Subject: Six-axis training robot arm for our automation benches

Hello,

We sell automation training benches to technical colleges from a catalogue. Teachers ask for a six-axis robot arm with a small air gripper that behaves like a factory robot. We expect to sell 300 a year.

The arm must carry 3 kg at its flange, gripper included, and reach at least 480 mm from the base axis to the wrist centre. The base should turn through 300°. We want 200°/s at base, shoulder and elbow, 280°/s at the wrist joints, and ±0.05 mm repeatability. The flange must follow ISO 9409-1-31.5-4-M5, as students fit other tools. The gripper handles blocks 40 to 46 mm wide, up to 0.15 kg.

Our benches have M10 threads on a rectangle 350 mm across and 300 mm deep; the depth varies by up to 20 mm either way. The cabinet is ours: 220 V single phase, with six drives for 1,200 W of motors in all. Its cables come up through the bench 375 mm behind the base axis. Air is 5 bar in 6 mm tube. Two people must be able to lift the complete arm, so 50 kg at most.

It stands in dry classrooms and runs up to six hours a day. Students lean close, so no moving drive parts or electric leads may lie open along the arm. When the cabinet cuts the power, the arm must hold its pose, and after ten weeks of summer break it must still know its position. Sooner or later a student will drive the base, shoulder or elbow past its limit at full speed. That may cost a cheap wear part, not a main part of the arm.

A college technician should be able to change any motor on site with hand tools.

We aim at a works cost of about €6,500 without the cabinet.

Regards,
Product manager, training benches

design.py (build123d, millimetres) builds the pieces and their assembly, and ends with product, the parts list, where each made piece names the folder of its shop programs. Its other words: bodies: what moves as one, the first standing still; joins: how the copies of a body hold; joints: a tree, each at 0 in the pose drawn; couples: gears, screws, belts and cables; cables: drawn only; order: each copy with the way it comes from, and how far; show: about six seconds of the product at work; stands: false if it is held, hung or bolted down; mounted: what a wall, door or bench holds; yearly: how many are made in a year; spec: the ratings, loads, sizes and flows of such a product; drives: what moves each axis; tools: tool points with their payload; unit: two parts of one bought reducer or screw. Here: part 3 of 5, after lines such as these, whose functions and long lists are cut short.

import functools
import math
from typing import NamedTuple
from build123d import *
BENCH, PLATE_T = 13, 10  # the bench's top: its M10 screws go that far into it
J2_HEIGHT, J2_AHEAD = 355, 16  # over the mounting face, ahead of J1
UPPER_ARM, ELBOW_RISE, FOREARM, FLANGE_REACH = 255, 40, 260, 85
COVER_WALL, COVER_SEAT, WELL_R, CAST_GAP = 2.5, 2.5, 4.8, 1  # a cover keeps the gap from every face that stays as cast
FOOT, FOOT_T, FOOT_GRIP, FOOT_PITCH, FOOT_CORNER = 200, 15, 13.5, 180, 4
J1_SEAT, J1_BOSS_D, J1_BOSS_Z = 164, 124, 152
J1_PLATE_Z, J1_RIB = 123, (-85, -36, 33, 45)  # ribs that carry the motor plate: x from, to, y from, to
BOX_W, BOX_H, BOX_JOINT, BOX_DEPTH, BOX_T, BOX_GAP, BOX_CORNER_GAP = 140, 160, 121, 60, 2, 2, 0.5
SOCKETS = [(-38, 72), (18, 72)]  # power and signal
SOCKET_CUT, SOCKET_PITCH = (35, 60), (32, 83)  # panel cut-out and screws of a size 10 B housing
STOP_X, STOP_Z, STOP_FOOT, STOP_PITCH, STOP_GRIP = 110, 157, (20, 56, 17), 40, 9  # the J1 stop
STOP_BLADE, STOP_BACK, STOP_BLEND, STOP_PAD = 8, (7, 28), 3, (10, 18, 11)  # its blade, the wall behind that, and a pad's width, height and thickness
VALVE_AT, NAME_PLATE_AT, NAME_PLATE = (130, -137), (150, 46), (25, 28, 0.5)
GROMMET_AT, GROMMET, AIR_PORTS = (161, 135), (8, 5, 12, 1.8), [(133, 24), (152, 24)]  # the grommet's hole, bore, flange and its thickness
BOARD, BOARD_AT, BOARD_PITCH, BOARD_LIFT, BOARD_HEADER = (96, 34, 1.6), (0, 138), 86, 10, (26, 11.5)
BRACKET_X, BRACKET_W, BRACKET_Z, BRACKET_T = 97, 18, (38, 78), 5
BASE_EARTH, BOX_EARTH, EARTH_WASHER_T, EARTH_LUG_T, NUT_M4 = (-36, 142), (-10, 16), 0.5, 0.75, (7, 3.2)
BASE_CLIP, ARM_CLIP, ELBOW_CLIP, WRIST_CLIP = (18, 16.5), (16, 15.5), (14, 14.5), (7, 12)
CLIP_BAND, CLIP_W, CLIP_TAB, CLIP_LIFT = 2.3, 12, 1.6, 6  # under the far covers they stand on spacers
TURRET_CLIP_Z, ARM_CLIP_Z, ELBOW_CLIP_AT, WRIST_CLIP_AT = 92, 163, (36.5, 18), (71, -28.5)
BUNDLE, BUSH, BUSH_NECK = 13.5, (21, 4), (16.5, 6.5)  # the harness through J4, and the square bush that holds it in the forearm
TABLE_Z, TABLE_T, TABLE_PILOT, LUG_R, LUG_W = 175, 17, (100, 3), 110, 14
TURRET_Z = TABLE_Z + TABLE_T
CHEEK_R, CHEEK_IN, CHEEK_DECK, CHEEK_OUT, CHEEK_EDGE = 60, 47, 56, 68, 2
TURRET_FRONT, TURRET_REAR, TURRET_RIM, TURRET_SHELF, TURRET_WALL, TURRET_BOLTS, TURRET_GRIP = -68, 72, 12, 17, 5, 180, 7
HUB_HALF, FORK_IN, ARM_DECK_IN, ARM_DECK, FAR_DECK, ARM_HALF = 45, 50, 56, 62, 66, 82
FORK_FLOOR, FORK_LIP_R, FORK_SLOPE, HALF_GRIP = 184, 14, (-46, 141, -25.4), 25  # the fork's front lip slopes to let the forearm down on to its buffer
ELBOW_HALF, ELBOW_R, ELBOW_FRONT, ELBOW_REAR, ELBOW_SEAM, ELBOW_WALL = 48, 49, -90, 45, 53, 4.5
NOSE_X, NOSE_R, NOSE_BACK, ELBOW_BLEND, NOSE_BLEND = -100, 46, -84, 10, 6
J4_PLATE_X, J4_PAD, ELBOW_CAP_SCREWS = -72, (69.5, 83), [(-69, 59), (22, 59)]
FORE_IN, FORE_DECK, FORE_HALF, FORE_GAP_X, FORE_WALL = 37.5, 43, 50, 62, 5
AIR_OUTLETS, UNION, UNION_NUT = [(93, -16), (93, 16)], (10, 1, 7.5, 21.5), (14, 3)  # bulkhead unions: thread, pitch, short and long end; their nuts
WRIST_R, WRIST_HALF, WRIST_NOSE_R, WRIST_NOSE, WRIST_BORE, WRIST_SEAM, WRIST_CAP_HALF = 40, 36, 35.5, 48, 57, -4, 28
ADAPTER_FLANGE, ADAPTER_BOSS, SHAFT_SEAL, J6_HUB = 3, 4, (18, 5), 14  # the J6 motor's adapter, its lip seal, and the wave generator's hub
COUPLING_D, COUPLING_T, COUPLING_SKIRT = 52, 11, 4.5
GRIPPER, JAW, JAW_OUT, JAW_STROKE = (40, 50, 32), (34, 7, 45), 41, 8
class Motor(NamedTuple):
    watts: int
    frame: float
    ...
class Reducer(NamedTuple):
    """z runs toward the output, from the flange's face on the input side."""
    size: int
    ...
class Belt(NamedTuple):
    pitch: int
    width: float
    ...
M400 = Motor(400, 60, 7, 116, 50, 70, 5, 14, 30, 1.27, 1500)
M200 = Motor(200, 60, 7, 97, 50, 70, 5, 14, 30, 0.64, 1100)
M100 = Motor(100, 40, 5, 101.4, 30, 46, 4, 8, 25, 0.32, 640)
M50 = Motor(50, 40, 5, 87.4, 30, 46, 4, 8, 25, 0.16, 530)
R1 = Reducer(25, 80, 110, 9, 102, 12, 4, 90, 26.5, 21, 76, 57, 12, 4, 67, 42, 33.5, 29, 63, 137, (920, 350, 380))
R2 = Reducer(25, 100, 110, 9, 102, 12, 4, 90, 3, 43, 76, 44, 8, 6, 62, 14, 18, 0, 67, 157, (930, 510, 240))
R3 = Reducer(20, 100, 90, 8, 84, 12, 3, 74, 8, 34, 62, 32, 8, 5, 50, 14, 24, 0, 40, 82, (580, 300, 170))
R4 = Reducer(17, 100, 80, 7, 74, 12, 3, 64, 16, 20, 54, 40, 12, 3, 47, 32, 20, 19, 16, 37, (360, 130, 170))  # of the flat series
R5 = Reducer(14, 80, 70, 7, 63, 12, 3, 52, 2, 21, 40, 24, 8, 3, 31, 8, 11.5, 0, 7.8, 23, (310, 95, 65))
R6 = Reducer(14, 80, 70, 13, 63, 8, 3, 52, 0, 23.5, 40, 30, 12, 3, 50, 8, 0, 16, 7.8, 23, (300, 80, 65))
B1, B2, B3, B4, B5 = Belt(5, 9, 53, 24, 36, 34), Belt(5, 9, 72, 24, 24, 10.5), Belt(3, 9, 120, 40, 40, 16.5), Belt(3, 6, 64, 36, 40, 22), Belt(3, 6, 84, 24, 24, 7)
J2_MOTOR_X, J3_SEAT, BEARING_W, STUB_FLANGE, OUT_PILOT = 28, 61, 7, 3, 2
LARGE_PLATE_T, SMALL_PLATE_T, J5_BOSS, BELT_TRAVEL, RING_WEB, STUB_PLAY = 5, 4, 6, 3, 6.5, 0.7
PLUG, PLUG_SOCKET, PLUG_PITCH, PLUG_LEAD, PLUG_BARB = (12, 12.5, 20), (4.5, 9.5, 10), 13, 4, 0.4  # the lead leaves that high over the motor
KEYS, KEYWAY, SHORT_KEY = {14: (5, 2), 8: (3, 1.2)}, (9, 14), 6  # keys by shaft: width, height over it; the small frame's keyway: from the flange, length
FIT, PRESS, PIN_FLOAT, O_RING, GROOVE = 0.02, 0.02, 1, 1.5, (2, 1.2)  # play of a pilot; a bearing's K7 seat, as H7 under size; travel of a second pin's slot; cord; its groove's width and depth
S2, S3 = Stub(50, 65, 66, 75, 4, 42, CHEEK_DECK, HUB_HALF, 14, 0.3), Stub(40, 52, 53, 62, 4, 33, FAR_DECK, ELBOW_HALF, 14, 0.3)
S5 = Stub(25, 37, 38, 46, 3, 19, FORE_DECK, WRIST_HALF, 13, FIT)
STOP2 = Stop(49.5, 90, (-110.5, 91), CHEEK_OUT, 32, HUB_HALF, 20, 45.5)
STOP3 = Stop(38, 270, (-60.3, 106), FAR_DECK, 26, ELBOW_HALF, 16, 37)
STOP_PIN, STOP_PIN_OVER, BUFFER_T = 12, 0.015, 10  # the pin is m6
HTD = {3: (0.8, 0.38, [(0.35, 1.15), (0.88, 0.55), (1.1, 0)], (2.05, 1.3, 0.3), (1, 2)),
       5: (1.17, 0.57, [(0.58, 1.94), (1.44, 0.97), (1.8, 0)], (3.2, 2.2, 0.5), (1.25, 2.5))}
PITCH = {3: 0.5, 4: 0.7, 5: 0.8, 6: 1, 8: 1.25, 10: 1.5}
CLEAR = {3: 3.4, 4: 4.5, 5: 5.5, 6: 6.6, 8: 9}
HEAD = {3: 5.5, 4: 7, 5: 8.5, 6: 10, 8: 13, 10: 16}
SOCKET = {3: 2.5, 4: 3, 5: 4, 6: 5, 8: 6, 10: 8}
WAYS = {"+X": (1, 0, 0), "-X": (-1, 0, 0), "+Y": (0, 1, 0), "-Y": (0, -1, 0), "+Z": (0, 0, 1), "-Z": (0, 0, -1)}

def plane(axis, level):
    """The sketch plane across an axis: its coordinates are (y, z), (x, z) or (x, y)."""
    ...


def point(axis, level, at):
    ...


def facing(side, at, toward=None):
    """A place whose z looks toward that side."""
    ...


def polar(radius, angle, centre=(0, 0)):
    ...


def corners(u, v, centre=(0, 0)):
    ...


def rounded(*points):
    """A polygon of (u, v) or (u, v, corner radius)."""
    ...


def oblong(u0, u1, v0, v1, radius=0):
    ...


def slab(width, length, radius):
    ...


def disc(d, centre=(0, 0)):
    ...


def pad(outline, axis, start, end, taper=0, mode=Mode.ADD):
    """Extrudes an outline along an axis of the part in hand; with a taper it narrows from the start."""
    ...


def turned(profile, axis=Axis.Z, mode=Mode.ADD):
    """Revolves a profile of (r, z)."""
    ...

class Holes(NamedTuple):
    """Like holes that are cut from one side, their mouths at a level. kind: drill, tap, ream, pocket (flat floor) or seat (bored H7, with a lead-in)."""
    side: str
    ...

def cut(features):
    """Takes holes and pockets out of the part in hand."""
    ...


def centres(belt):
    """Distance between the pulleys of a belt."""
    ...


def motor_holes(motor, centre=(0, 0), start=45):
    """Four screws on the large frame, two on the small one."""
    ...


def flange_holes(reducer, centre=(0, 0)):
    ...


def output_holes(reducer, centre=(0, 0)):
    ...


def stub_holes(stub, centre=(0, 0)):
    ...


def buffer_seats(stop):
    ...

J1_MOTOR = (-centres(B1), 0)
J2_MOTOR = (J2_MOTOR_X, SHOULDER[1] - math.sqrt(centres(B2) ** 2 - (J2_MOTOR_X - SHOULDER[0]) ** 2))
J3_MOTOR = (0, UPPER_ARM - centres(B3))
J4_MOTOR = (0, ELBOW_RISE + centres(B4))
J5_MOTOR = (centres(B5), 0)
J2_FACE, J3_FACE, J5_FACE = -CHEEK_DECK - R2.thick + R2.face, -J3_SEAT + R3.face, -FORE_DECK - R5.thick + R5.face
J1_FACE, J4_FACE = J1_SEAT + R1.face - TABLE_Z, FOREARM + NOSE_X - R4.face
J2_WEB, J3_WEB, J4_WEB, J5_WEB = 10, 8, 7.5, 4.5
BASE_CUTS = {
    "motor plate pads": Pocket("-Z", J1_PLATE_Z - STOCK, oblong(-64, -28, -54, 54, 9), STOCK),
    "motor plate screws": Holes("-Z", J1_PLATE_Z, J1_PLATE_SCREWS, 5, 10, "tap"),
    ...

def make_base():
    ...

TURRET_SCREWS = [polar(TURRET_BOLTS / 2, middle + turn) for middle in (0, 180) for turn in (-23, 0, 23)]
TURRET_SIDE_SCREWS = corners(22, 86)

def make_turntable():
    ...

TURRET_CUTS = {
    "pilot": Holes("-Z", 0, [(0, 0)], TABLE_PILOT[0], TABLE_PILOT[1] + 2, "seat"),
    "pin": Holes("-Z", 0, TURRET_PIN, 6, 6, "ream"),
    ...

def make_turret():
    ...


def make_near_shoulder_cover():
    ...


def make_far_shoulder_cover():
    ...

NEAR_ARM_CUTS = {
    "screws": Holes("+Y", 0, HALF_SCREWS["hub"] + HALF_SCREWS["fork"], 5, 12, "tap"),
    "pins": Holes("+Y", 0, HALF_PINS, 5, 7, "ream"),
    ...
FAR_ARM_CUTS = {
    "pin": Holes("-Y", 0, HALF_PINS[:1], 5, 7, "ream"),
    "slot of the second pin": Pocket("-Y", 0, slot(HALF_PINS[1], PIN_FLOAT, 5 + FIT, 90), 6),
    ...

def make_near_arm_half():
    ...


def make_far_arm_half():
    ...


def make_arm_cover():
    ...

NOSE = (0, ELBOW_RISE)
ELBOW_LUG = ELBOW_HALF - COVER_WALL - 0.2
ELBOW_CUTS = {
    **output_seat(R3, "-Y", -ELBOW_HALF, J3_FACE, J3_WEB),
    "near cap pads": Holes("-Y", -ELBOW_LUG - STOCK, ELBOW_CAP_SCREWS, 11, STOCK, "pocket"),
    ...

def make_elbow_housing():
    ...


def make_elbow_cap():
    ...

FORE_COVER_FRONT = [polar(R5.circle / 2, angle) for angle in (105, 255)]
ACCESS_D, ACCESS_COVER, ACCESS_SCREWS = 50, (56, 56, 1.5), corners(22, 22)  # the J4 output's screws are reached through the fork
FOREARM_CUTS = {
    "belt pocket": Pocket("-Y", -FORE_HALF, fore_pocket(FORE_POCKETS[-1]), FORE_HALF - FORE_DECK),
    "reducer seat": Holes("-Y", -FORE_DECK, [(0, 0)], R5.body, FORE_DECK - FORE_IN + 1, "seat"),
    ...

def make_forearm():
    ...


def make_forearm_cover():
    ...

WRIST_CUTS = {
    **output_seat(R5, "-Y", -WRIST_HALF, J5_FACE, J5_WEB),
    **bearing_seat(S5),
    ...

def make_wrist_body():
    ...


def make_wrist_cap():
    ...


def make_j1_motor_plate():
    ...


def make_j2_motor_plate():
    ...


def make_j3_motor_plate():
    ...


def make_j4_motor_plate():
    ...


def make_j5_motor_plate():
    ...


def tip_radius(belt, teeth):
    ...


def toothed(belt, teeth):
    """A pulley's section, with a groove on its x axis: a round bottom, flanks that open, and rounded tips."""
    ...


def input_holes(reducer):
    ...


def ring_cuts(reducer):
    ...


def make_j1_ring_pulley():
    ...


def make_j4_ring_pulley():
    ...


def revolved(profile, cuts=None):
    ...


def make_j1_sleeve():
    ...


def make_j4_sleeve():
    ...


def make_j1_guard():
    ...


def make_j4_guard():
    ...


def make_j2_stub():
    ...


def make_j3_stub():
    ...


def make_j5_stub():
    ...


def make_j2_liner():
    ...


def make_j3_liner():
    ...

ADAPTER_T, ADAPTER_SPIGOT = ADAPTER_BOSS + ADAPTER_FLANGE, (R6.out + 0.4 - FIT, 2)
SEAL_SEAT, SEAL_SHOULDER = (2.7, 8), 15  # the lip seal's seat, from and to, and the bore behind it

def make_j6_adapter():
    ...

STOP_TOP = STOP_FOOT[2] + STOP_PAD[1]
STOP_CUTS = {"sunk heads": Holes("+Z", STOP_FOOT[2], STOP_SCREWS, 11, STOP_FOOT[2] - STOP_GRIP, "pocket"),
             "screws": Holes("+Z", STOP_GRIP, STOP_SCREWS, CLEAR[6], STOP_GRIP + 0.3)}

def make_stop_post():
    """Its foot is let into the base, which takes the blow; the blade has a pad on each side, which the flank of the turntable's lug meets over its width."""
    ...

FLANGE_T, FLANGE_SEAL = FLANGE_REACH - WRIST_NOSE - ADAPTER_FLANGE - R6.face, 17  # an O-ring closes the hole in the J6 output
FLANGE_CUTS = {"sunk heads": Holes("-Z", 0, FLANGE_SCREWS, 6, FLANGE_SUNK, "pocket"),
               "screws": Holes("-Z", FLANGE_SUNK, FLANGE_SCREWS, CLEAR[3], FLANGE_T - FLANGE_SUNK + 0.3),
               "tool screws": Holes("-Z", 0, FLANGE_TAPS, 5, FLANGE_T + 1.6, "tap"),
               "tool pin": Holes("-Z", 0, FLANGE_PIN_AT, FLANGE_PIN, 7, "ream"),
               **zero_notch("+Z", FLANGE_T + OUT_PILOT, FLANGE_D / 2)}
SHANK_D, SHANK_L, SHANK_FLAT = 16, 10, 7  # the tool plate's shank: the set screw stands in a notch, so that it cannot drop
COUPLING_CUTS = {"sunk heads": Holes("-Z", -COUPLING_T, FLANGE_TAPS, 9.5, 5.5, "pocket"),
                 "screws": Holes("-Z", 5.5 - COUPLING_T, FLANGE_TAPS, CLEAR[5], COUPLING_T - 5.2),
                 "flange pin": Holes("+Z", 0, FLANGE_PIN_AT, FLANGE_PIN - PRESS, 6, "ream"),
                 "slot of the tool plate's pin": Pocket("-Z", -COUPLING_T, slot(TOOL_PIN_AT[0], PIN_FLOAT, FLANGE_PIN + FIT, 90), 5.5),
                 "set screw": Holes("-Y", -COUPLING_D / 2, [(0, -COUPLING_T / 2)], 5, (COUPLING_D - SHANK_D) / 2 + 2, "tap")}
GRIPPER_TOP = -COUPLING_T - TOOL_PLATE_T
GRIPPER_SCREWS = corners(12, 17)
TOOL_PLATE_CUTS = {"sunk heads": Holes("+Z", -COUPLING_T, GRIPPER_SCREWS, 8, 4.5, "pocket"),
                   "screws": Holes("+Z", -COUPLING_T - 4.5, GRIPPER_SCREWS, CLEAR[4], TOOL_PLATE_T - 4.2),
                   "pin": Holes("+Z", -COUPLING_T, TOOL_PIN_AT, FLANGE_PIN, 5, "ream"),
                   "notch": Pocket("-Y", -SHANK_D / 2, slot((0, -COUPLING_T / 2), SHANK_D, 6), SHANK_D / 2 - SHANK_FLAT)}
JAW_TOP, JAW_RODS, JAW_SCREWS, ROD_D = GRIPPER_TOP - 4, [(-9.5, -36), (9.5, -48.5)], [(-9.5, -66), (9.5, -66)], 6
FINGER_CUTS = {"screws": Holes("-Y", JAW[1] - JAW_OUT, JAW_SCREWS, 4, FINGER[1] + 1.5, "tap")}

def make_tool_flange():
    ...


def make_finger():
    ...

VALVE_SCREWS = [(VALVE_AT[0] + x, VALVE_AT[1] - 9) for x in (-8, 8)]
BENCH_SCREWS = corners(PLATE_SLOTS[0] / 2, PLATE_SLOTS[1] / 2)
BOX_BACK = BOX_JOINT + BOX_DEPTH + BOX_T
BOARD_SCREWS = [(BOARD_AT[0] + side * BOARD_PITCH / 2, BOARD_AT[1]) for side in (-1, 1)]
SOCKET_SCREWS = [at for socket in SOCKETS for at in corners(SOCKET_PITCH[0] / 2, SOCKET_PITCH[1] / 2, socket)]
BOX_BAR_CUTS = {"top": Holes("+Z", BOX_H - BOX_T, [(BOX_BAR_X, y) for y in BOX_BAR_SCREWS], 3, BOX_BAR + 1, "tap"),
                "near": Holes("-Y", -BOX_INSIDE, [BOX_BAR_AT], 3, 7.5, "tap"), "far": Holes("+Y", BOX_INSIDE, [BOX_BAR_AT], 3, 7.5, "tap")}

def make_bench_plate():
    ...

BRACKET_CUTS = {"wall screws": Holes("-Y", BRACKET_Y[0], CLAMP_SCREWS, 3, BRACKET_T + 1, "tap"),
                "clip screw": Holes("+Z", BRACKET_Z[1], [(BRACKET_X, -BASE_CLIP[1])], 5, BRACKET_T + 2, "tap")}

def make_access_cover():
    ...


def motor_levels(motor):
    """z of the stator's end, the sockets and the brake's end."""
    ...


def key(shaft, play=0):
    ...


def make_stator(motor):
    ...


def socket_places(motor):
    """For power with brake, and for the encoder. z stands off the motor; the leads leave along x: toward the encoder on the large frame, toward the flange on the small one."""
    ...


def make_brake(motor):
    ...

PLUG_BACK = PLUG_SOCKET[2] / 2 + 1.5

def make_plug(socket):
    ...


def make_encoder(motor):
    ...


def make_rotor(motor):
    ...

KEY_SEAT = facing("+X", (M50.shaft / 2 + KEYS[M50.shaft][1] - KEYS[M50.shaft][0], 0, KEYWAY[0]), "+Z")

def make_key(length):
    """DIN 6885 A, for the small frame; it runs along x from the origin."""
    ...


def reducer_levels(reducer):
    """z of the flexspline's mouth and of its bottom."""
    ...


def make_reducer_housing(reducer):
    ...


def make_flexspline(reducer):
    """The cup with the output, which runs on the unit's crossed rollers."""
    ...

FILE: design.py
@functools.cache
def make_wave_generator(reducer):
    (mouth, bottom), cam, shaft, bore = reducer_levels(reducer), reducer.out / 2 - 1.1, reducer.shaft / 2, reducer.bore / 2
    with BuildPart() as generator:
        if not reducer.back:  # on the motor's shaft; its hub reaches into the output's bore
            tip, hub = M50.stub - ADAPTER_T, J6_HUB / 2
            turned([(shaft, mouth), (cam, mouth), (cam, mouth + 10), (hub, mouth + 10), (hub, tip + 2), (CLEAR[3] / 2, tip + 2), (CLEAR[3] / 2, tip), (shaft, tip)])
            pad(key(reducer.shaft, 0.1), "Z", mouth, tip, mode=Mode.SUBTRACT)
        else:
            shaft -= FIT / 2 * bool(bore)
            turned([(bore, -reducer.end), (shaft - 0.4, -reducer.end), (shaft, 0.4 - reducer.end), (shaft, mouth), (cam, mouth), (cam, mouth + 6),
                    (shaft, mouth + 6), (shaft, bottom - 0.5), (bore, bottom - 0.5)])
            if bore:
                cut({"pulley screws": Holes("-Z", -reducer.end, input_holes(reducer), 3, 7, "pocket")})
            else:
                pad(key(reducer.shaft), "Z", 1 - reducer.end, -reducer.back - 1)
    return generator.part


@functools.cache
def tube(bore, outer, length):
    return revolved([(bore / 2, 0), (outer / 2, 0), (outer / 2, length), (bore / 2, length)])


def make_inner_ring(stub):
    return tube(stub.journal, stub.journal + 0.32 * (stub.bearing - stub.journal), BEARING_W)


def make_outer_ring(stub):
    return tube(stub.journal + 0.32 * (stub.bearing - stub.journal) + 0.1, stub.bearing, BEARING_W)


def make_o_ring(bore):
    with BuildPart() as seal:
        Torus((bore + O_RING) / 2, O_RING / 2)
    return seal.part


def make_shaft_seal():
    """Its open side, with the lip and its spring, faces the grease at +z."""
    shaft, outer, wide = M50.shaft / 2, SHAFT_SEAL[0] / 2, SHAFT_SEAL[1]
    case = [(outer - 0.3, 0), (outer, 0.5), (outer, wide - 0.5), (outer - 0.3, wide), (outer - 1.3, wide), (outer - 1.3, 1.4)]
    lip = [(shaft + 1.7, 1.4), (shaft + 1.7, 2.8), (shaft + 2, 3.3), (shaft + 1.7, wide - 0.3), (shaft + 1.1, wide - 0.3), (shaft, 3.6), (shaft + 1, 1.4), (shaft + 1.1, 0)]
    return revolved(case + lip)


def belt_run(belt):
    """Pitch radii of the motor's pulley and of the other, the runs' slant, and their length."""
    r1, r2 = (teeth * belt.pitch / math.tau for teeth in (belt.driver, belt.driven))
    slant = math.asin((r1 - r2) / centres(belt))
    return r1, r2, slant, centres(belt) * math.cos(slant)


def make_belt(belt):
    """The motor's pulley is at the origin, the other on +x."""
    (r1, r2, slant, run), far, (back, land, half, *_) = belt_run(belt), centres(belt), HTD[belt.pitch]
    wrap = r2 * (math.pi - 2 * slant)

    def at(s, out):
        if s < run:
            return (r1 + out) * math.sin(slant) + s * math.cos(slant), (r1 + out) * math.cos(slant) - s * math.sin(slant)
        if s < run + wrap:
            return polar(r2 + out, 90 - math.degrees(slant + (s - run) / r2), (far, 0))
        if s < 2 * run + wrap:
            x, y = at(2 * run + wrap - s - 1e-9, out)
            return x, -y
        return polar(r1 + out, math.degrees(slant - (s - 2 * run - wrap) / r1) - 90)

    tooth = [(-u, depth) for u, depth in half[::-1]] + half
    (x1, y1), (x2, y2) = at(0, back), at(run, back)
    with BuildPart() as loop:
        with BuildSketch(Plane.XY.offset(-belt.width / 2)):
            with BuildLine():
                Line((x1, y1), (x2, y2))
                ThreePointArc((x2, y2), (far + r2 + back, 0), (x2, -y2))
                Line((x2, -y2), (x1, -y1))
                ThreePointArc((x1, -y1), (-r1 - back, 0), (x1, y1))
            make_face()
            Polygon(*[at((k + 0.5) * belt.pitch + u, -land - depth) for k in range(belt.teeth) for u, depth in tooth][::-1], align=None, mode=Mode.SUBTRACT)
        extrude(amount=belt.width)
    return loop.part


def pulley_screw(bore):
    """Thread and length of the set screw that bears on the key."""
    return (4, 6) if bore > 8 else (3, 4)


@functools.cache
def make_pulley(belt, bore, flanged=True):
    """Without a hub. The motor's has flanges; the belt slides on and off over the plain one on the reducer."""
    (flange, rise), half, rim = HTD[belt.pitch][4], belt.width / 2 + (0.7 if flanged else 1.5), tip_radius(belt, belt.driver)
    with BuildPart() as pulley:
        pad(toothed(belt, belt.driver), "Z", -half, half)
        for side in (-1, 1) * flanged:
            pad(disc(2 * (rim + rise)), "Z", side * half, side * (half + flange))
        pad(disc(bore) + key(bore, 0.1), "Z", -belt.width, belt.width, mode=Mode.SUBTRACT)
        pad(disc(pulley_screw(bore)[0]), "X", bore / 2, rim, mode=Mode.SUBTRACT)
    return pulley.part


# ---------------------------------------------------------------- bought: fasteners
def hexagon(flats):
    with BuildSketch() as outline:
        RegularPolygon(flats / 2, 6, major_radius=False)
    return outline.sketch


@functools.cache
def make_screw(standard, d, length):
    """ISO4762 cap screw, ISO7380 button head screw or ISO4026 set screw."""
    tip = [(0, -length), (d / 2 - 0.6 * PITCH[d], -length), (d / 2, 0.6 * PITCH[d] - length), (d / 2, 0)]
    head, top, flats = {"ISO4762": ([(HEAD[d] / 2, 0), (HEAD[d] / 2, 0.9 * d), (0.45 * HEAD[d], d)], d, SOCKET[d]),
                        "ISO7380": ([(0.95 * d, 0), (0.95 * d, 0.08 * d), (0.86 * d, 0.22 * d), (0.42 * d, 0.55 * d)], 0.55 * d, 0.64 * d),
                        "ISO4026": ([], 0, d / 2)}[standard]
    with BuildPart() as screw:
        turned([*tip, *head, (0, top)])
        pad(hexagon(flats), "Z", top, top - 0.45 * d, mode=Mode.SUBTRACT)
    return screw.part


@functools.cache
def make_nut(d, flats, height):
    with BuildPart() as nut:
        pad(hexagon(flats) - disc(d), "Z", 0, height)
    return nut.part


def make_pin(d, length, cuts=None):
    lead = d / 10
    return revolved([(0, 0), (d / 2 - lead, 0), (d / 2, lead), (d / 2, length - lead), (d / 2 - lead, length), (0, length)], cuts)


def make_stop_pin(stop):
    """With a thread in its outer end, by which it is drawn."""
    return make_pin(STOP_PIN + STOP_PIN_OVER, stop.length, {"thread": Holes("+Z", stop.length, [(0, 0)], 6, 8, "pocket")})


def make_stop_pad():
    with BuildPart() as buffer:
        pad(slab(*STOP_PAD[:2], 1), "Z", 0, STOP_PAD[2])
    return buffer.part


def make_standoff():
    with BuildPart() as standoff:
        pad(hexagon(7), "Z", 0, BOX_DEPTH)
        pad(disc(4), "Z", -8, 0)
        pad(disc(4), "Z", BOX_DEPTH - 10, BOX_DEPTH, mode=Mode.SUBTRACT)
    return standoff.part


def make_p_clip(bore, reach):
    """Its screw is at the origin, and the harness runs along y."""
    centre = (-reach, bore / 2 + CLIP_BAND)
    with BuildPart() as clip:
        pad(disc(bore + 2 * CLIP_BAND, centre) + oblong(-reach - 2, 6, 0, CLIP_TAB) - disc(bore, centre), "Y", -CLIP_W / 2, CLIP_W / 2)
        Hole(5.3 / 2, CLIP_TAB + 0.1)
    return clip.part


def make_ring_terminal():
    with BuildPart() as terminal:
        pad(disc(8) + oblong(0, 8, -2, 2) - disc(4.3), "Z", 0, EARTH_LUG_T)
        pad(disc(4.3, (0, 2.15)), "X", 7, 17)
    return terminal.part


def make_grommet():
    hole, bore, flange, thick = GROMMET
    return revolved([(bore / 2, thick), (flange / 2, thick, 1), (flange / 2, 0), (hole / 2, 0), (hole / 2, -BOX_T), (flange / 2, -BOX_T),
                     (flange / 2, -BOX_T - thick, 1), (bore / 2, -BOX_T - thick)])


def make_cable_tie(bundle):
    """Drawn tight round z, its tail cut off."""
    with BuildPart() as tie:
        pad(disc(bundle + 2) - disc(bundle), "Z", -1.25, 1.25)
        pad(oblong(bundle / 2 + 0.5, bundle / 2 + 4.1, -2.5, 2.5), "Z", -2.35, 2.35)
    return tie.part


def make_motor_tie():
    """Drawn tight round the J6 motor, and over both leads on its +x side."""
    flat, corner, leads = M50.frame / 2, 14.4, (M50.frame / 2 + PLUG_LEAD + 1.8, PLUG_PITCH / 2 + 1.2)
    half = [leads, (flat, corner), (corner, flat), (-corner, flat), (-flat, corner)]
    inside = rounded(*half, *[(x, -y) for x, y in half[::-1]])
    with BuildPart() as tie:
        with BuildSketch(mode=Mode.PRIVATE) as band:
            offset(inside, 1)
            add(inside, mode=Mode.SUBTRACT)
        pad(band.sketch, "Z", -1.25, 1.25)
        pad(oblong(-flat - 4.1, -flat - 0.5, -2.5, 2.5), "Z", -2.35, 2.35)
    return tie.part


def make_harness_bush():
    """Its square body cannot turn in the forearm; a tie draws its neck tight on the harness."""
    neck, end = BUSH_NECK[0] / 2, BUSH[1] + BUSH_NECK[1]
    with BuildPart() as bush:
        pad(slab(BUSH[0], BUSH[0], 4.5) - disc(BUNDLE), "Z", 0, BUSH[1])
        turned([(BUNDLE / 2, 0), (neck, 0), (neck, end), (BUNDLE / 2 + 0.7, end), (BUNDLE / 2, end - 1.2)])
    return bush.part


# ---------------------------------------------------------------- bought: connectors and pneumatics
HOUSING, HOUSING_FLANGE, HOOD_H, HOOD_GLAND, INSERT = (43, 73, 29), (93, 4), 45, 50, (34, 58, 14)  # size 10 B
LEVER_PIVOT, HOOD_PEG, PEG = 18, 35, (4.5, 2.5)  # over the panel; the pegs' diameter and length
AIR_INLETS = [(y, GRIPPER_TOP - 21) for y in (-10, 10)]
VALVE, VALVE_PILOT, VALVE_COIL, VALVE_OUTLETS, VALVE_EXHAUSTS, G18 = (60, 27, 18), 12, 26, (-9.5, 9.5), (-16, 16), 9.728  # ports G1/8
VALVE_END_SCREWS = Holes("-X", -VALVE[0] / 2 - 5, [(side * 9, VALVE[2] / 2 - side * 4.5) for side in (-1, 1)], 3, 4, "pocket")

def pegs(outline, mode=Mode.ADD):
    pad(outline, "Y", -HOUSING[1] / 2 - PEG[1], HOUSING[1] / 2 + PEG[1], mode=mode)


def make_socket():
    with BuildPart() as socket:
        pad(slab(HOUSING[0], HOUSING_FLANGE[0], 4) - [disc(CLEAR[4], at) for at in corners(SOCKET_PITCH[0] / 2, SOCKET_PITCH[1] / 2)], "Z", 0, HOUSING_FLANGE[1])
        pad(slab(*HOUSING[:2], 5), "Z", 0, HOUSING[2])
        pad(slab(*INSERT[:2], 2), "Z", -INSERT[2], 0)
        pegs(disc(PEG[0], (0, LEVER_PIVOT)))
    return socket.part


def make_socket_lever():
    """It turns on the housing's pegs and hooks over the hood's."""
    across, along = HOUSING[0] / 2, HOUSING[1] / 2
    with BuildPart() as lever:
        pad(rounded((-across - 7, 30, 3), (-across, 30), (-across, 61), (-across - 3, 61, 1), (-across - 3, 44), (-across - 7, 42, 3)), "Y", -along - 1.2, along + 1.2)
        for side in (-1, 1):
            pad(rounded((-across - 2, 30), (-4, 11, 4), (6, 16, 4), (5, 41, 4), (-across - 2, 43)), "Y", side * along, side * (along + 1.2))
        with BuildSketch(mode=Mode.PRIVATE) as eyes:
            with BuildLine(mode=Mode.PRIVATE):
                hook = CenterArc((0, LEVER_PIVOT), HOOD_PEG - LEVER_PIVOT, 60, 30)
            SlotArc(hook, PEG[0])
            add(disc(PEG[0], (0, LEVER_PIVOT)))
        pegs(eyes.sketch, Mode.SUBTRACT)
    return lever.part


def make_hood():
    top = HOUSING[2] + HOOD_H
    with BuildPart() as hood:
        pad(slab(*HOUSING[:2], 5), "Z", HOUSING[2], top)
        fillet(hood.edges().group_by(Axis.Z)[-1], 4)
        turned([(0, top), (19, top), (16, top + 22), (13, top + 22), (13, top + HOOD_GLAND, 5), (0, top + HOOD_GLAND)])
        pad(hexagon(28), "Z", top + 26, top + 42)
        pegs(disc(PEG[0], (0, HOOD_PEG)))
    return hood.part


@functools.cache
def make_fitting(thread, length, flats, body, height, bore):
    """A push-in fitting: the hexagon seats on z = 0."""
    with BuildPart() as fitting:
        turned([(bore / 2, -length), (thread / 2, -length), (thread / 2, 0), (body / 2, 0), (body / 2, height - 2.6), (bore / 2 + 1, height - 2.2),
                (bore / 2 + 1, height - 1.1),
                (bore / 2 + 2, height - 1.1), (bore / 2 + 2, height), (bore / 2, height)])
        pad(hexagon(flats) - disc(bore), "Z", 0, 4)
    return fitting.part


def make_union():
    """A threaded barrel with a release collar at each end; the long end is up."""
    (thread, _, short, long), bore, collar = UNION, 2.1, 4
    return revolved([(bore, -short), (collar, -short), (collar, 2 - short), (thread / 2, 2 - short), (thread / 2, long - 2), (collar, long - 2), (collar, long),
                     (bore, long)])


def make_silencer():
    with BuildPart() as silencer:
        turned([(0, -5), (G18 / 2, -5), (G18 / 2, 0), (5, 0), (5, 4), (4, 9), (0, 9)])
        pad(hexagon(12), "Z", 0, 4)
    return silencer.part


def make_speed_controller():
    """An elbow with a needle; the tube goes in from +x."""
    with BuildPart() as elbow:
        turned([(0, -4), (2.5, -4), (2.5, 0), (4.6, 0), (4.6, 16), (1.5, 16), (1.5, 22), (3, 22), (3, 27), (0, 27)])
        pad(hexagon(7), "Z", 16, 18.5)
        pad(disc(9, (0, 10)), "X", 0, 17)
        pad(disc(4.2, (0, 10)), "X", 5, 17, mode=Mode.SUBTRACT)
    return elbow.part


def make_valve():
    """It lies on its side; outlets at +y, supply and exhausts at -y."""
    length, tall, thick = VALVE
    with BuildPart() as valve:
        pad(oblong(-tall / 2, tall / 2, 0, thick, 1), "X", -length / 2, length / 2)
        cut({"screws": Holes("+Z", thick, [(x - VALVE_AT[0], y - VALVE_AT[1]) for x, y in VALVE_SCREWS], 3.3, thick),
             "outlets": Holes("+Y", tall / 2, [(x, thick / 2) for x in VALVE_OUTLETS], G18, 8, "pocket"),
             "supply and exhausts": Holes("-Y", -tall / 2, [(x, thick / 2) for x in (0, *VALVE_EXHAUSTS)], G18, 8, "pocket")})
    return valve.part


def make_valve_end():
    with BuildPart() as end:
        pad(oblong(0.5 - VALVE[1] / 2, VALVE[1] / 2 - 0.5, 0.3, VALVE[2] - 0.3, 1), "X", VALVE_END_SCREWS.level, -VALVE[0] / 2)
        cut({"screws": VALVE_END_SCREWS})
    return end.part


def make_valve_screw():
    """A pan head with a cross recess."""
    r, deep = VALVE_END_SCREWS.d / 2, VALVE_END_SCREWS.depth
    with BuildPart() as screw:
        turned([(0, -deep), (r, -deep), (r, 0), (2.6, 0), (2.6, 1.6, 1), (0, 1.6)])
        pad(slab(2.8, 0.6, 0) + slab(0.6, 2.8, 0), "Z", 1.6, 0.4, mode=Mode.SUBTRACT)
    return screw.part


def make_valve_coil():
    start, edge, thick = VALVE[0] / 2 + VALVE_PILOT, VALVE[1] / 2 - 0.5, VALVE[2]
    with BuildPart() as coil:
        for x0, x1, inset in ((VALVE[0] / 2, start - 1, 0), (start - 1, start, 0.8), (start, start + VALVE_COIL, 0)):  # pilot, seam and coil
            pad(oblong(inset - edge, edge - inset, 0.3 + inset, thick - 0.3 - inset, 1), "X", x0, x1)
        pad(oblong(edge, edge + VALVE_COIL, 1, thick - 1, 1), "X", start + 1, start + VALVE_COIL)  # the plug, and its gland
        pad(disc(11, (edge + 15, thick / 2)), "X", start - 7, start + 1)
        pad(disc(12, (0, thick / 2)), "X", start, start + VALVE_COIL + 4)
    return coil.part


def make_gripper():
    width, length, height = GRIPPER
    with BuildPart() as body:
        pad(oblong(-width / 2, width / 2, GRIPPER_TOP - height, GRIPPER_TOP, 1.5), "Y", -length / 2, length / 2)
        cut({"rods": Holes("+Y", length / 2, [(side * x, z) for x, z in JAW_RODS for side in (-1, 1)], ROD_D + 0.05, length),
             "screws": Holes("+Z", GRIPPER_TOP, GRIPPER_SCREWS, 4, 7.6, "pocket"), "ports": Holes("-X", -width / 2, AIR_INLETS, 5, 5, "pocket")})
    return body.part


def make_jaw():
    """On its piston rod and its rack."""
    inner = JAW[1] - JAW_OUT
    with BuildPart() as jaw:
        pad(oblong(-JAW[0] / 2, JAW[0] / 2, JAW_TOP - JAW[2], JAW_TOP, 1.5), "Y", -JAW_OUT, inner)
        cut({"the other jaw's rods": Holes("-Y", -JAW_OUT, [(-x, z) for x, z in JAW_RODS], ROD_D + 1, JAW[1]),
             "round the nuts": Holes("-Y", -JAW_OUT, JAW_RODS, 12, 3, "pocket"),
             "sunk heads": Holes("-Y", -JAW_OUT, JAW_SCREWS, 7.5, 4, "pocket"), "screws": Holes("-Y", -JAW_OUT, JAW_SCREWS, CLEAR[4], JAW[1])})
        for at in JAW_RODS:
            pad(disc(9, at), "Y", -JAW_OUT, inner)
            pad(disc(ROD_D, at), "Y", inner, JAW_OUT - 1)
    return jaw.part


# ---------------------------------------------------------------- where the pieces stand
BASE = Pos(0, 0, BENCH + PLATE_T)
TABLE, TURRET, ARM = BASE * Pos(0, 0, TABLE_Z), BASE * Pos(0, 0, TURRET_Z), BASE * Pos(-J2_AHEAD, 0, J2_HEIGHT)
ELBOW = ARM * Pos(0, 0, UPPER_ARM)
WRIST = ELBOW * Pos(-FOREARM, 0, ELBOW_RISE)
TOOL = WRIST * Pos(0, 0, -FLANGE_REACH)
VALVE_PLACE, STOP_PLACE, ABOUT_FACE = BASE * Pos(*VALVE_AT), BASE * Pos(STOP_X, 0, STOP_Z), Rot(0, 0, 180)


def spot(frame, side, level, at=(0, 0), toward=None):
    """A place on a link's face that looks toward that side."""
    return frame * facing(side, point(side[1], level, at), toward)


def way(place, axis=(0, 0, 1)):
    return (place * Pos(axis)).position - place.position


def on(frame, points, z, flip=False):
    return [frame * Pos(*at, z) * Rot(180 * flip, 0, 0) for at in points]


def over(frame, holes, lift=0):
    return [frame * place for place in holes.places(lift)]


class Drive(NamedTuple):
    on: str
    moves: str
    motor: Motor
    motor_at: Location
    reducer: Reducer
    reducer_at: Location
    belt: Belt
    range: tuple
    speed: int

    def belt_at(self):
        far, axis = (self.reducer_at * Pos(0, 0, -self.belt.level)).position, way(self.reducer_at)
        near = self.motor_at.position + axis * axis.dot(far - self.motor_at.position)
        return Plane(near, x_dir=far - near, z_dir=axis).location

    def pulleys_at(self):
        """On the motor and on the reducer, each turned so that the belt's teeth lie in its grooves."""
        _, radius, slant, run = belt_run(self.belt)
        return (self.belt_at() * Rot(0, 0, 90 - math.degrees(slant) + 180 / self.belt.driver),
                self.belt_at() * Pos(centres(self.belt), 0, 0) * Rot(0, 0, 90 - math.degrees(slant + (self.belt.pitch / 2 - run) / radius)))

    def shafts_at(self):
        """The rotor and the wave generator, their keys in line with the pulleys' keyways."""
        clocks = self.pulleys_at() if self.belt else (self.motor_at, self.motor_at)
        return [Plane(place.position, x_dir=way(clock, (1, 0, 0)), z_dir=way(place)).location for place, clock in zip((self.motor_at, self.reducer_at), clocks)]

    def output_at(self, lift=0):
        return self.reducer_at * Pos(0, 0, self.reducer.face + lift)

    def ring_at(self):
        return self.shafts_at()[1] * Pos(0, 0, -self.reducer.end)

    def plug_at(self, socket):
        return self.motor_at * socket_places(self.motor)[socket]

    def lead(self, socket, out=0):
        """Where a lead leaves its plug, or a point that far along it."""
        return (self.plug_at(socket) * Pos(PLUG[2] - PLUG_BACK + out, 0, PLUG_LEAD)).position

    def ratio(self):
        return self.reducer.ratio * (self.belt.driven / self.belt.driver if self.belt else 1)


# Ranges count from the pose as drawn, in which the flange looks down: J5 turns 110 to each side of straight ahead.
# J1 to J3 run on to polyurethane buffers 0.3 to 1 beyond their ranges, which are renewed after an overrun at full speed; J4 to J6 have the controller's limits only.
# A rolled forearm's corners reach the upper arm at J3 -56.5: the controller lets J3 below -55 only with J4 within 20 of 0 or 180.
J1 = Drive("base", "turret", M400, spot(BASE, "+Z", J1_PLATE_Z - LARGE_PLATE_T, J1_MOTOR), R1, spot(BASE, "+Z", J1_SEAT), B1, (-167, 167), 230)
J2 = Drive("turret", "upper arm", M400, spot(TURRET, "-Y", -CHEEK_DECK, J2_MOTOR, "-X"), R2, spot(ARM, "+Y", J2_FACE - R2.face), B2, (-110, 90), 230)
J3 = Drive("upper arm", "elbow", M200, spot(ARM, "-Y", -ARM_DECK, J3_MOTOR, "-Z"), R3, spot(ELBOW, "+Y", -J3_SEAT), B3, (-60, 105), 250)
J4 = Drive("elbow", "forearm", M100, spot(ELBOW, "-X", J4_PLATE_X + SMALL_PLATE_T, J4_MOTOR), R4, spot(ELBOW, "-X", NOSE_X, NOSE), B4, (-180, 180), 320)
J5 = Drive("forearm", "wrist", M50, spot(WRIST, "-Y", J5_BOSS - FORE_DECK, J5_MOTOR), R5, spot(WRIST, "+Y", J5_FACE - R5.face), B5, (-20, 200), 320)
J6 = Drive("wrist", "flange", M50, spot(WRIST, "-Z", ADAPTER_BOSS - WRIST_NOSE), R6, spot(WRIST, "-Z", -WRIST_NOSE - ADAPTER_FLANGE), None,
           (-360, 360), 420)
DRIVES = {"J1": J1, "J2": J2, "J3": J3, "J4": J4, "J5": J5, "J6": J6}
STUBS_AT = {S2: spot(ARM, "+Y", S2.deck), S3: spot(ELBOW, "+Y", S3.deck), S5: spot(WRIST, "+Y", S5.deck)}
BEARINGS_AT = {stub: place * Pos(0, 0, stub.link - BEARING_W - stub.deck) for stub, place in STUBS_AT.items()}
SEAL_SUNK = O_RING / 2 - GROOVE[1]
SOCKETS_AT = [spot(BASE, "+X", BOX_BACK, at) for at in SOCKETS]
HOUSINGS_AT = [SOCKETS_AT[0], SOCKETS_AT[1] * ABOUT_FACE]  # each lever opens outward; coding pins keep each hood out of the other socket
STOP_PADS_AT = [spot(STOP_PLACE, side, sum(WAYS[side]) * STOP_BLADE / 2, ((STOP_PAD[0] - STOP_FOOT[0]) / 2, STOP_TOP - STOP_PAD[1] / 2)) for side in ("-Y", "+Y")]
BUFFERS_AT = {stop: [spot(link, "+Y", stop.link - BUFFER_T, at) for at in buffer_seats(stop)] for link, stop in ((ARM, STOP2), (ELBOW, STOP3))}
BOARD_PLACE = spot(BASE, "-X", BOX_BACK - BOX_T - BOARD_LIFT, BOARD_AT, "-Y")
BOX_UNIONS_AT, ARM_UNIONS_AT = [spot(BASE, "+Y", -BOX_W / 2, at) for at in AIR_PORTS], over(WRIST, FOREARM_CUTS["air outlets"])
UNION_NUTS_AT = [place * Pos(0, 0, level) for level in (BOX_T, -UNION_NUT[1]) for place in BOX_UNIONS_AT] + ARM_UNIONS_AT
GROMMET_PLACE = spot(BASE, "-Y", -BOX_W / 2, GROMMET_AT)
OUTLETS_AT = [spot(VALVE_PLACE, "+Y", VALVE[1] / 2, (x, VALVE[2] / 2)) for x in VALVE_OUTLETS]
SUPPLY_AT, *EXHAUSTS_AT = [spot(VALVE_PLACE, "-Y", -VALVE[1] / 2, (x, VALVE[2] / 2)) for x in (0, *VALVE_EXHAUSTS)]
INLETS_AT = [spot(TOOL, "-X", -GRIPPER[0] / 2, at, "+Z") for at in AIR_INLETS]
CLIPS_AT = [spot(BASE, "+Z", BRACKET_Z[1], *BRACKET_CUTS["clip screw"].points, "-Y"), *over(TURRET, TURRET_CUTS["harness clip"], CLIP_LIFT),
            *over(ARM, FAR_ARM_CUTS["harness clip"], CLIP_LIFT),
            spot(WRIST, "+Y", FORE_DECK + CLIP_LIFT, WRIST_CLIP_AT, "-Z"), *over(ELBOW, ELBOW_CUTS["harness clip"])]
TIES_AT = [GROMMET_PLACE * Pos(0, 0, -BOX_T - GROMMET[3] - 2.5), spot(WRIST, "-X", J4_FACE - J4_WEB - 2.5, toward="-Y"),
           J6.motor_at * Pos(0, 0, motor_levels(M50)[1] + PLUG[2] - PLUG_BACK + 2)]
# each earth lead has a point of its own on bare metal: a screw in the base's machined face, and one through the box, locked by a toothed washer and a nut under the lug
TOOTHED_AT = [spot(BASE, "+X", BOX_JOINT, BASE_EARTH, "-Z"), spot(BASE, "-X", BOX_BACK - BOX_T, BOX_EARTH, "+Z")]
EARTHS_AT = [place * Pos(0, 0, EARTH_WASHER_T + nut) for place, nut in zip(TOOTHED_AT, (0, NUT_M4[1]))]
NUTS_AT = [*(spot(BASE, "-X", BOX_BACK - BOX_T, at) for at in SOCKET_SCREWS), TOOTHED_AT[1] * Pos(0, 0, EARTH_WASHER_T), EARTHS_AT[1] * Pos(0, 0, EARTH_LUG_T)]
FOOT_WASHERS_AT, BENCH_WASHERS_AT = on(BASE, corners(FOOT_PITCH / 2, FOOT_PITCH / 2), FOOT_GRIP), on(BASE, BENCH_SCREWS, 0)
ARM_COVERS_AT = [ARM * turn * Pos(0, -ARM_HALF, 0) for turn in (Rot(0, 0, 0), ABOUT_FACE)]
FORE_COVERS_AT = [WRIST * turn * Pos(0, -FORE_HALF, 0) for turn in (Rot(0, 0, 0), Rot(180, 0, 0))]


def set_screw_at(pulley, bore):
    return [pulley * facing("+X", (bore / 2 + KEYS[bore][1] + pulley_screw(bore)[1], 0, 0))]


def flange_screws(drive, from_behind=False):
    return on(drive.reducer_at, flange_holes(drive.reducer), 0 if from_behind else drive.reducer.thick, from_behind)


def output_screws(drive, web):
    return on(drive.output_at(), output_holes(drive.reducer), web)


def motor_screws(drive):
    return on(drive.motor_at, motor_holes(drive.motor), -drive.motor.flange, True)


def stub_screws(stub):
    return on(STUBS_AT[stub], stub_holes(stub), STUB_FLANGE)


# what each set of screws holds: size, body, places. Cap screws are class 12.9, the zinc-plated ones in foot and bench 8.8.
# All have thread lock, but for those through ABS, which it would crack: they have a nylon patch.
COVER_SCREW, LONG_COVER_SCREW, CAP_SCREW = "ISO4762 M3x8 patch", "ISO4762 M3x14 patch", "ISO7380 M3x8 patch"
SCREWS = {
    "bench": ("ISO4762 M10x25", "base", [place * Pos(0, 0, 2) for place in BENCH_WASHERS_AT]),
    "foot": ("ISO4762 M8x25", "base", [place * Pos(0, 0, 1.6) for place in FOOT_WASHERS_AT]),
    "stop": ("ISO4762 M6x20", "base", over(STOP_PLACE, STOP_CUTS["screws"])),
    "bracket": ("ISO7380 M3x10", "base", over(BASE, BASE_CUTS["clamp screws"])),
    "base clip": ("ISO4762 M5x8", "base", [CLIPS_AT[0] * Pos(0, 0, CLIP_TAB + 1)]),
    "earth": ("ISO4762 M4x8", "base", [EARTHS_AT[0] * Pos(0, 0, EARTH_LUG_T)]),
    "box": ("ISO7380 M4x8", "base", over(BASE, BASE_CUTS["standoffs"], BOX_DEPTH + BOX_T)),
    **{f"box bar, {name}": ("ISO7380 M3x8", "base", over(BASE, holes, BOX_T)) for name, holes in BOX_BAR_CUTS.items()},
    "sockets": ("ISO4762 M4x12", "base", [spot(BASE, "+X", BOX_BACK + HOUSING_FLANGE[1], at) for at in SOCKET_SCREWS]),
    "board spacers": ("ISO7380 M3x6", "base", [spot(BASE, "+X", BOX_BACK, at) for at in BOARD_SCREWS]),
    "board": ("ISO7380 M3x6", "base", on(BOARD_PLACE, [(-BOARD_PITCH / 2, 0), (BOARD_PITCH / 2, 0)], BOARD[2])),
    "valve": ("ISO4762 M3x25", "base", on(BASE, VALVE_SCREWS, VALVE[2])),
    "J1 flange": ("ISO4762 M4x16", "base", flange_screws(J1)),
    "J1 motor": ("ISO4762 M5x12", "base", motor_screws(J1)),
    "J1 plate": ("ISO4762 M5x12", "base", over(BASE, BASE_CUTS["motor plate screws"], LARGE_PLATE_T)),
    "J1 motor pulley": ("ISO4026 M4x6", "J1 rotor", set_screw_at(J1.pulleys_at()[0], M400.shaft)),
    "J1 pulley": ("ISO4762 M3x12", "J1 input", over(J1.ring_at(), ring_cuts(R1)["screws"])),
    "J1 output": ("ISO4762 M4x16", "turret", output_screws(J1, TABLE_T + TABLE_PILOT[1] - J1_FACE)),
    "turret": ("ISO4762 M5x16", "turret", on(TURRET, TURRET_SCREWS + TURRET_SIDE_SCREWS, TURRET_GRIP)),
    "J2 flange": ("ISO4762 M4x16", "turret", flange_screws(J2, True)),
    "J2 motor": ("ISO4762 M5x12", "turret", motor_screws(J2)),
    "J2 plate": ("ISO4762 M4x10", "turret", over(TURRET, TURRET_CUTS["motor plate screws"], LARGE_PLATE_T)),
    "J2 motor pulley": ("ISO4026 M4x6", "J2 rotor", set_screw_at(J2.pulleys_at()[0], M400.shaft)),
    "J2 pulley": ("ISO4026 M4x6", "J2 input", set_screw_at(J2.pulleys_at()[1], R2.shaft)),
    "J2 stub": ("ISO4762 M4x10", "turret", stub_screws(S2)),
    "turret clip": ("ISO4762 M5x16", "turret", [CLIPS_AT[1] * Pos(0, 0, CLIP_TAB + 1)]),
    "near shoulder cover": (COVER_SCREW, "turret", over(TURRET, TURRET_CUTS["near cover screws"], COVER_SEAT)),
    "far shoulder cover": (COVER_SCREW, "turret", over(TURRET, TURRET_CUTS["far cover screws"], COVER_SEAT)),
    "J2 output": ("ISO4762 M6x20", "upper arm", output_screws(J2, J2_WEB)),
    "arm halves": ("ISO4762 M5x35", "upper arm", over(ARM, NEAR_ARM_CUTS["screws"], HALF_GRIP)),
    "J3 flange": ("ISO4762 M3x16", "upper arm", flange_screws(J3)),
    "J3 motor": ("ISO4762 M5x12", "upper arm", motor_screws(J3)),
    "J3 plate": ("ISO4762 M4x12", "upper arm", over(ARM, NEAR_ARM_CUTS["motor plate screws"], LARGE_PLATE_T)),
    "J3 motor pulley": ("ISO4026 M4x6", "J3 rotor", set_screw_at(J3.pulleys_at()[0], M200.shaft)),
    "J3 pulley": ("ISO4026 M4x6", "J3 input", set_screw_at(J3.pulleys_at()[1], R3.shaft)),
    "J3 stub": ("ISO4762 M4x10", "upper arm", stub_screws(S3)),
    "arm clip": ("ISO4762 M5x16", "upper arm", [CLIPS_AT[2] * Pos(0, 0, CLIP_TAB + 1)]),
    "near arm cover": (COVER_SCREW, "upper arm", over(ARM, NEAR_ARM_CUTS["cover screws"], COVER_SEAT)),
    "far arm cover": (COVER_SCREW, "upper arm", over(ARM, FAR_ARM_CUTS["cover screws"], COVER_SEAT)),
    "J3 output": ("ISO4762 M5x16", "elbow", output_screws(J3, J3_WEB)),
    "elbow clip": ("ISO4762 M5x8", "elbow", [CLIPS_AT[4] * Pos(0, 0, CLIP_TAB + 1)]),
    "J4 flange": ("ISO4762 M3x16", "elbow", flange_screws(J4)),
    "J4 motor": ("ISO4762 M4x10", "elbow", motor_screws(J4)),
    "J4 plate": ("ISO4762 M4x10", "elbow", over(ELBOW, ELBOW_CUTS["motor plate screws"], SMALL_PLATE_T)),
    "J4 motor pulley": ("ISO4026 M3x4", "J4 rotor", set_screw_at(J4.pulleys_at()[0], M100.shaft)),
    "J4 pulley": ("ISO4762 M3x12", "J4 input", over(J4.ring_at(), ring_cuts(R4)["screws"])),
    "elbow cap, near": (CAP_SCREW, "elbow", over(ELBOW, ELBOW_CUTS["near cap screws"], ELBOW_HALF - ELBOW_LUG - 0.03)),
    "elbow cap, far": (CAP_SCREW, "elbow", over(ELBOW, ELBOW_CUTS["far cap screws"], ELBOW_HALF - ELBOW_LUG - 0.03)),
    "J4 output": ("ISO4762 M3x12", "forearm", output_screws(J4, J4_WEB)),
    "J5 flange": ("ISO4762 M3x12", "forearm", on(J5.reducer_at, [at for at in flange_holes(R5) if at not in FORE_COVER_FRONT], 0, True)),
    "J5 motor": ("ISO4762 M4x12", "forearm", motor_screws(J5)),
    "J5 plate": ("ISO4762 M3x8", "forearm", over(WRIST, FOREARM_CUTS["motor plate screws"], SMALL_PLATE_T)),
    "J5 motor pulley": ("ISO4026 M3x4", "J5 rotor", set_screw_at(J5.pulleys_at()[0], M50.shaft)),
    "J5 pulley": ("ISO4026 M3x4", "J5 input", set_screw_at(J5.pulleys_at()[1], R5.shaft)),
    "J5 stub": ("ISO4762 M3x8", "forearm", stub_screws(S5)),
    "forearm clip": ("ISO4762 M5x16", "forearm", [CLIPS_AT[3] * Pos(0, 0, CLIP_TAB + 1)]),
    "access cover": ("ISO7380 M3x6", "forearm", over(WRIST, FOREARM_CUTS["access cover screws"], ACCESS_COVER[2])),
    "near forearm cover": (COVER_SCREW, "forearm", over(WRIST, FOREARM_CUTS["near cover screws"], COVER_SEAT)),
    "near forearm cover, front": (LONG_COVER_SCREW, "forearm", [spot(WRIST, "-Y", -FORE_HALF - COVER_SEAT, at) for at in FORE_COVER_FRONT]),
    "far forearm cover": (COVER_SCREW, "forearm", over(WRIST, FOREARM_CUTS["far cover screws"], COVER_SEAT)),
    "J5 output": ("ISO4762 M3x10", "wrist", output_screws(J5, J5_WEB)),
    "J6 flange": ("ISO4762 M3x25", "wrist", flange_screws(J6)),
    "J6 motor": ("ISO4762 M4x10", "wrist", motor_screws(J6)),
    "J6 wave generator": ("ISO4762 M3x8", "J6 rotor", [J6.motor_at * Pos(0, 0, M50.stub + 2)]),
    "wrist cap": (COVER_SCREW, "wrist", over(WRIST, WRIST_CUTS["cap screws"], COVER_SEAT)),
    "tool flange": ("ISO4762 M3x12", "flange", over(TOOL, FLANGE_CUTS["screws"])),
    "coupling": ("ISO4762 M5x12", "flange", over(TOOL, COUPLING_CUTS["screws"])),
    "shank": ("ISO4026 M5x16", "flange", over(TOOL, COUPLING_CUTS["set screw"], SHANK_FLAT + 16 - COUPLING_D / 2)),
    "gripper": ("ISO4762 M4x16", "flange", over(TOOL, TOOL_PLATE_CUTS["screws"])),
    "near finger": ("ISO4762 M4x10", "near jaw", over(TOOL, FINGER_CUTS["screws"], JAW[1] - 4)),
    "far finger": ("ISO4762 M4x10", "far jaw", over(TOOL * ABOUT_FACE, FINGER_CUTS["screws"], JAW[1] - 4)),
}


def screws(size):
    """Places and the piece, for all screws of one size."""
    standard, thread = size.split()[:2]
    screw = make_screw(standard, *map(int, thread[1:].split("x")))
    return [(place, screw) for used, _, places in SCREWS.values() if used == size for place in places]


if __name__ == "__main__":
    arm_cover, forearm_cover, finger, jaw = make_arm_cover(), make_forearm_cover(), make_finger(), make_jaw()
    standoff, p_clip, silencer, speed_controller = make_standoff(), make_p_clip(*BASE_CLIP), make_silencer(), make_speed_controller()
    socket, socket_lever, hood, foot_pin, half_pin = make_socket(), make_socket_lever(), make_hood(), make_pin(6, 16), make_pin(5, 12)
    assembly = Compound(children=[
        Pos(0, 0, BENCH) * make_bench_plate(),  # Bench plate-1
        BASE * make_base(),  # Base-1
        TABLE * make_turntable(),  # Turntable-1
        TURRET * make_turret(),  # Turret-1
        TURRET * make_near_shoulder_cover(),  # Near shoulder cover-1
        TURRET * make_far_shoulder_cover(),  # Far shoulder cover-1
        ARM * make_near_arm_half(),  # Near arm half-1
        ARM * make_far_arm_half(),  # Far arm half-1
        *[place * arm_cover for place in ARM_COVERS_AT],  # Arm cover
        ELBOW * make_elbow_housing(),  # Elbow housing-1
        ELBOW * make_elbow_cap(),  # Elbow cap-1
        WRIST * make_forearm(),  # Forearm-1
        *[place * forearm_cover for place in FORE_COVERS_AT],  # Forearm cover
        spot(WRIST, "-X", FORE_GAP_X) * make_access_cover(),  # Access cover-1
        WRIST * make_wrist_body(),  # Wrist body-1
        WRIST * make_wrist_cap(),  # Wrist cap-1
        TOOL * make_tool_flange(),  # Tool flange-1
        *[drive.motor_at * make_stator(M400) for drive in (J1, J2)],  # Motor 400 W stator
        *[drive.motor_at * make_brake(M400) for drive in (J1, J2)],  # Motor 400 W brake
        *[drive.motor_at * make_encoder(M400) for drive in (J1, J2)],  # Motor 400 W encoder
        *[drive.shafts_at()[0] * make_rotor(M400) for drive in (J1, J2)],  # Motor 400 W rotor
        J3.motor_at * make_stator(M200),  # Motor 200 W stator-1
        J3.motor_at * make_brake(M200),  # Motor 200 W brake-1
        J3.motor_at * make_encoder(M200),  # Motor 200 W encoder-1

        J3.shafts_at()[0] * make_rotor(M200),  # Motor 200 W rotor-1
        J4.motor_at * make_stator(M100),  # Motor 100 W stator-1
        J4.motor_at * make_brake(M100),  # Motor 100 W brake-1
        J4.motor_at * make_encoder(M100),  # Motor 100 W encoder-1
        J4.shafts_at()[0] * make_rotor(M100),  # Motor 100 W rotor-1
        *[drive.motor_at * make_stator(M50) for drive in (J5, J6)],  # Motor 50 W stator
        *[drive.motor_at * make_brake(M50) for drive in (J5, J6)],  # Motor 50 W brake
        *[drive.motor_at * make_encoder(M50) for drive in (J5, J6)],  # Motor 50 W encoder
        *[drive.shafts_at()[0] * make_rotor(M50) for drive in (J5, J6)],  # Motor 50 W rotor
        J4.shafts_at()[0] * KEY_SEAT * make_key(SHORT_KEY),  # Short key-1
        *[drive.shafts_at()[0] * KEY_SEAT * make_key(KEYWAY[1]) for drive in (J5, J6)],  # Key
        *[drive.plug_at(0) * make_plug(0) for drive in DRIVES.values()],  # Power plug
        *[drive.plug_at(1) * make_plug(1) for drive in DRIVES.values()],  # Encoder plug
        J1.reducer_at * make_reducer_housing(R1),  # J1 reducer housing-1
        J1.reducer_at * make_flexspline(R1),  # J1 flexspline-1
        J1.shafts_at()[1] * make_wave_generator(R1),  # J1 wave generator-1
        J1.output_at(SEAL_SUNK) * make_o_ring(R1.seal),  # J1 O-ring-1
        J2.reducer_at * make_reducer_housing(R2),  # J2 reducer housing-1
        J2.reducer_at * make_flexspline(R2),  # J2 flexspline-1
        J2.shafts_at()[1] * make_wave_generator(R2),  # J2 wave generator-1
        J2.output_at(SEAL_SUNK) * make_o_ring(R2.seal),  # J2 O-ring-1
        J3.reducer_at * make_reducer_housing(R3),  # J3 reducer housing-1
        J3.reducer_at * make_flexspline(R3),  # J3 flexspline-1
        J3.shafts_at()[1] * make_wave_generator(R3),  # J3 wave generator-1
        J3.output_at(SEAL_SUNK) * make_o_ring(R3.seal),  # J3 O-ring-1
        J4.reducer_at * make_reducer_housing(R4),  # J4 reducer housing-1
        J4.reducer_at * make_flexspline(R4),  # J4 flexspline-1
        J4.shafts_at()[1] * make_wave_generator(R4),  # J4 wave generator-1
        J4.output_at(SEAL_SUNK) * make_o_ring(R4.seal),  # J4 O-ring-1
        J5.reducer_at * make_reducer_housing(R5),  # J5 reducer housing-1
        J5.reducer_at * make_flexspline(R5),  # J5 flexspline-1
        J5.shafts_at()[1] * make_wave_generator(R5),  # J5 wave generator-1
        J5.output_at(SEAL_SUNK) * make_o_ring(R5.seal),  # J5 O-ring-1
        J6.reducer_at * make_reducer_housing(R6),  # J6 reducer housing-1
        J6.reducer_at * make_flexspline(R6),  # J6 flexspline-1
        J6.shafts_at()[1] * make_wave_generator(R6),  # J6 wave generator-1
        J6.reducer_at * Pos(0, 0, -SEAL_SUNK) * make_o_ring(R6.seal),  # J6 O-ring-1
        BASE * plane("Z", J1_PLATE_Z - LARGE_PLATE_T).location * make_j1_motor_plate(),  # J1 motor plate-1
        TURRET * plane("Y", -CHEEK_DECK).location * make_j2_motor_plate(),  # J2 motor plate-1
        ARM * plane("Y", -ARM_DECK).location * make_j3_motor_plate(),  # J3 motor plate-1
        ELBOW * plane("X", J4_PLATE_X).location * make_j4_motor_plate(),  # J4 motor plate-1
        WRIST * plane("Y", -FORE_DECK).location * make_j5_motor_plate(),  # J5 motor plate-1
        J6.motor_at * make_j6_adapter(),  # J6 adapter-1
        J6.motor_at * Pos(0, 0, SEAL_SEAT[1] - SHAFT_SEAL[1]) * make_shaft_seal(),  # J6 shaft seal-1
        J6.motor_at * Pos(0, 0, -SEAL_SUNK) * make_o_ring(M50.pilot),  # J6 motor O-ring-1
        J6.output_at(-SEAL_SUNK) * make_o_ring(FLANGE_SEAL),  # Flange O-ring-1
        *[drive.pulleys_at()[0] * make_pulley(B2, M400.shaft) for drive in (J1, J2)],  # Pulley 5M 24
        J3.pulleys_at()[0] * make_pulley(B3, M200.shaft),  # Pulley 3M 40-1
        J4.pulleys_at()[0] * make_pulley(B4, M100.shaft),  # Pulley 3M 36-1
        J5.pulleys_at()[0] * make_pulley(B5, M50.shaft),  # Pulley 3M 24-1
        J2.pulleys_at()[1] * make_pulley(B2, R2.shaft, False),  # Plain pulley 5M 24-1
        J3.pulleys_at()[1] * make_pulley(B3, R3.shaft, False),  # Plain pulley 3M 40-1
        J5.pulleys_at()[1] * make_pulley(B5, R5.shaft, False),  # Plain pulley 3M 24-1
        J1.ring_at() * make_j1_ring_pulley(),  # J1 ring pulley-1
        J4.ring_at() * make_j4_ring_pulley(),  # J4 ring pulley-1
        J1.belt_at() * make_belt(B1),  # J1 belt-1
        J2.belt_at() * make_belt(B2),  # J2 belt-1
        J3.belt_at() * make_belt(B3),  # J3 belt-1
        J4.belt_at() * make_belt(B4),  # J4 belt-1
        J5.belt_at() * make_belt(B5),  # J5 belt-1
        J1.output_at() * make_j1_sleeve(),  # J1 cable sleeve-1
        J4.output_at() * make_j4_sleeve(),  # J4 cable sleeve-1
        J1.output_at() * make_j1_guard(),  # J1 cable guard-1
        J4.output_at() * make_j4_guard(),  # J4 cable guard-1
        STUBS_AT[S2] * make_j2_liner(),  # J2 cable liner-1
        STUBS_AT[S3] * make_j3_liner(),  # J3 cable liner-1
        STUBS_AT[S2] * make_j2_stub(),  # J2 stub-1
        BEARINGS_AT[S2] * make_inner_ring(S2),  # J2 bearing inner ring-1
        BEARINGS_AT[S2] * make_outer_ring(S2),  # J2 bearing outer ring-1
        STUBS_AT[S3] * make_j3_stub(),  # J3 stub-1
        BEARINGS_AT[S3] * make_inner_ring(S3),  # J3 bearing inner ring-1
        BEARINGS_AT[S3] * make_outer_ring(S3),  # J3 bearing outer ring-1
        STUBS_AT[S5] * make_j5_stub(),  # J5 stub-1
        BEARINGS_AT[S5] * make_inner_ring(S5),  # J5 bearing inner ring-1
        BEARINGS_AT[S5] * make_outer_ring(S5),  # J5 bearing outer ring-1
        STOP_PLACE * make_stop_post(),  # Stop post-1
        *[place * make_stop_pad() for place in STOP_PADS_AT],  # Stop buffer
        over(TURRET, TURRET_CUTS["stop pin"], -STOP2.length)[0] * make_stop_pin(STOP2),  # J2 stop pin-1
        over(ARM, FAR_ARM_CUTS["stop pin"], -STOP3.length)[0] * make_stop_pin(STOP3),  # J3 stop pin-1
        *[place * tube(0, STOP2.buffer, BUFFER_T) for place in BUFFERS_AT[STOP2]],  # J2 buffer
        *[place * tube(0, STOP3.buffer, BUFFER_T) for place in BUFFERS_AT[STOP3]],  # J3 buffer
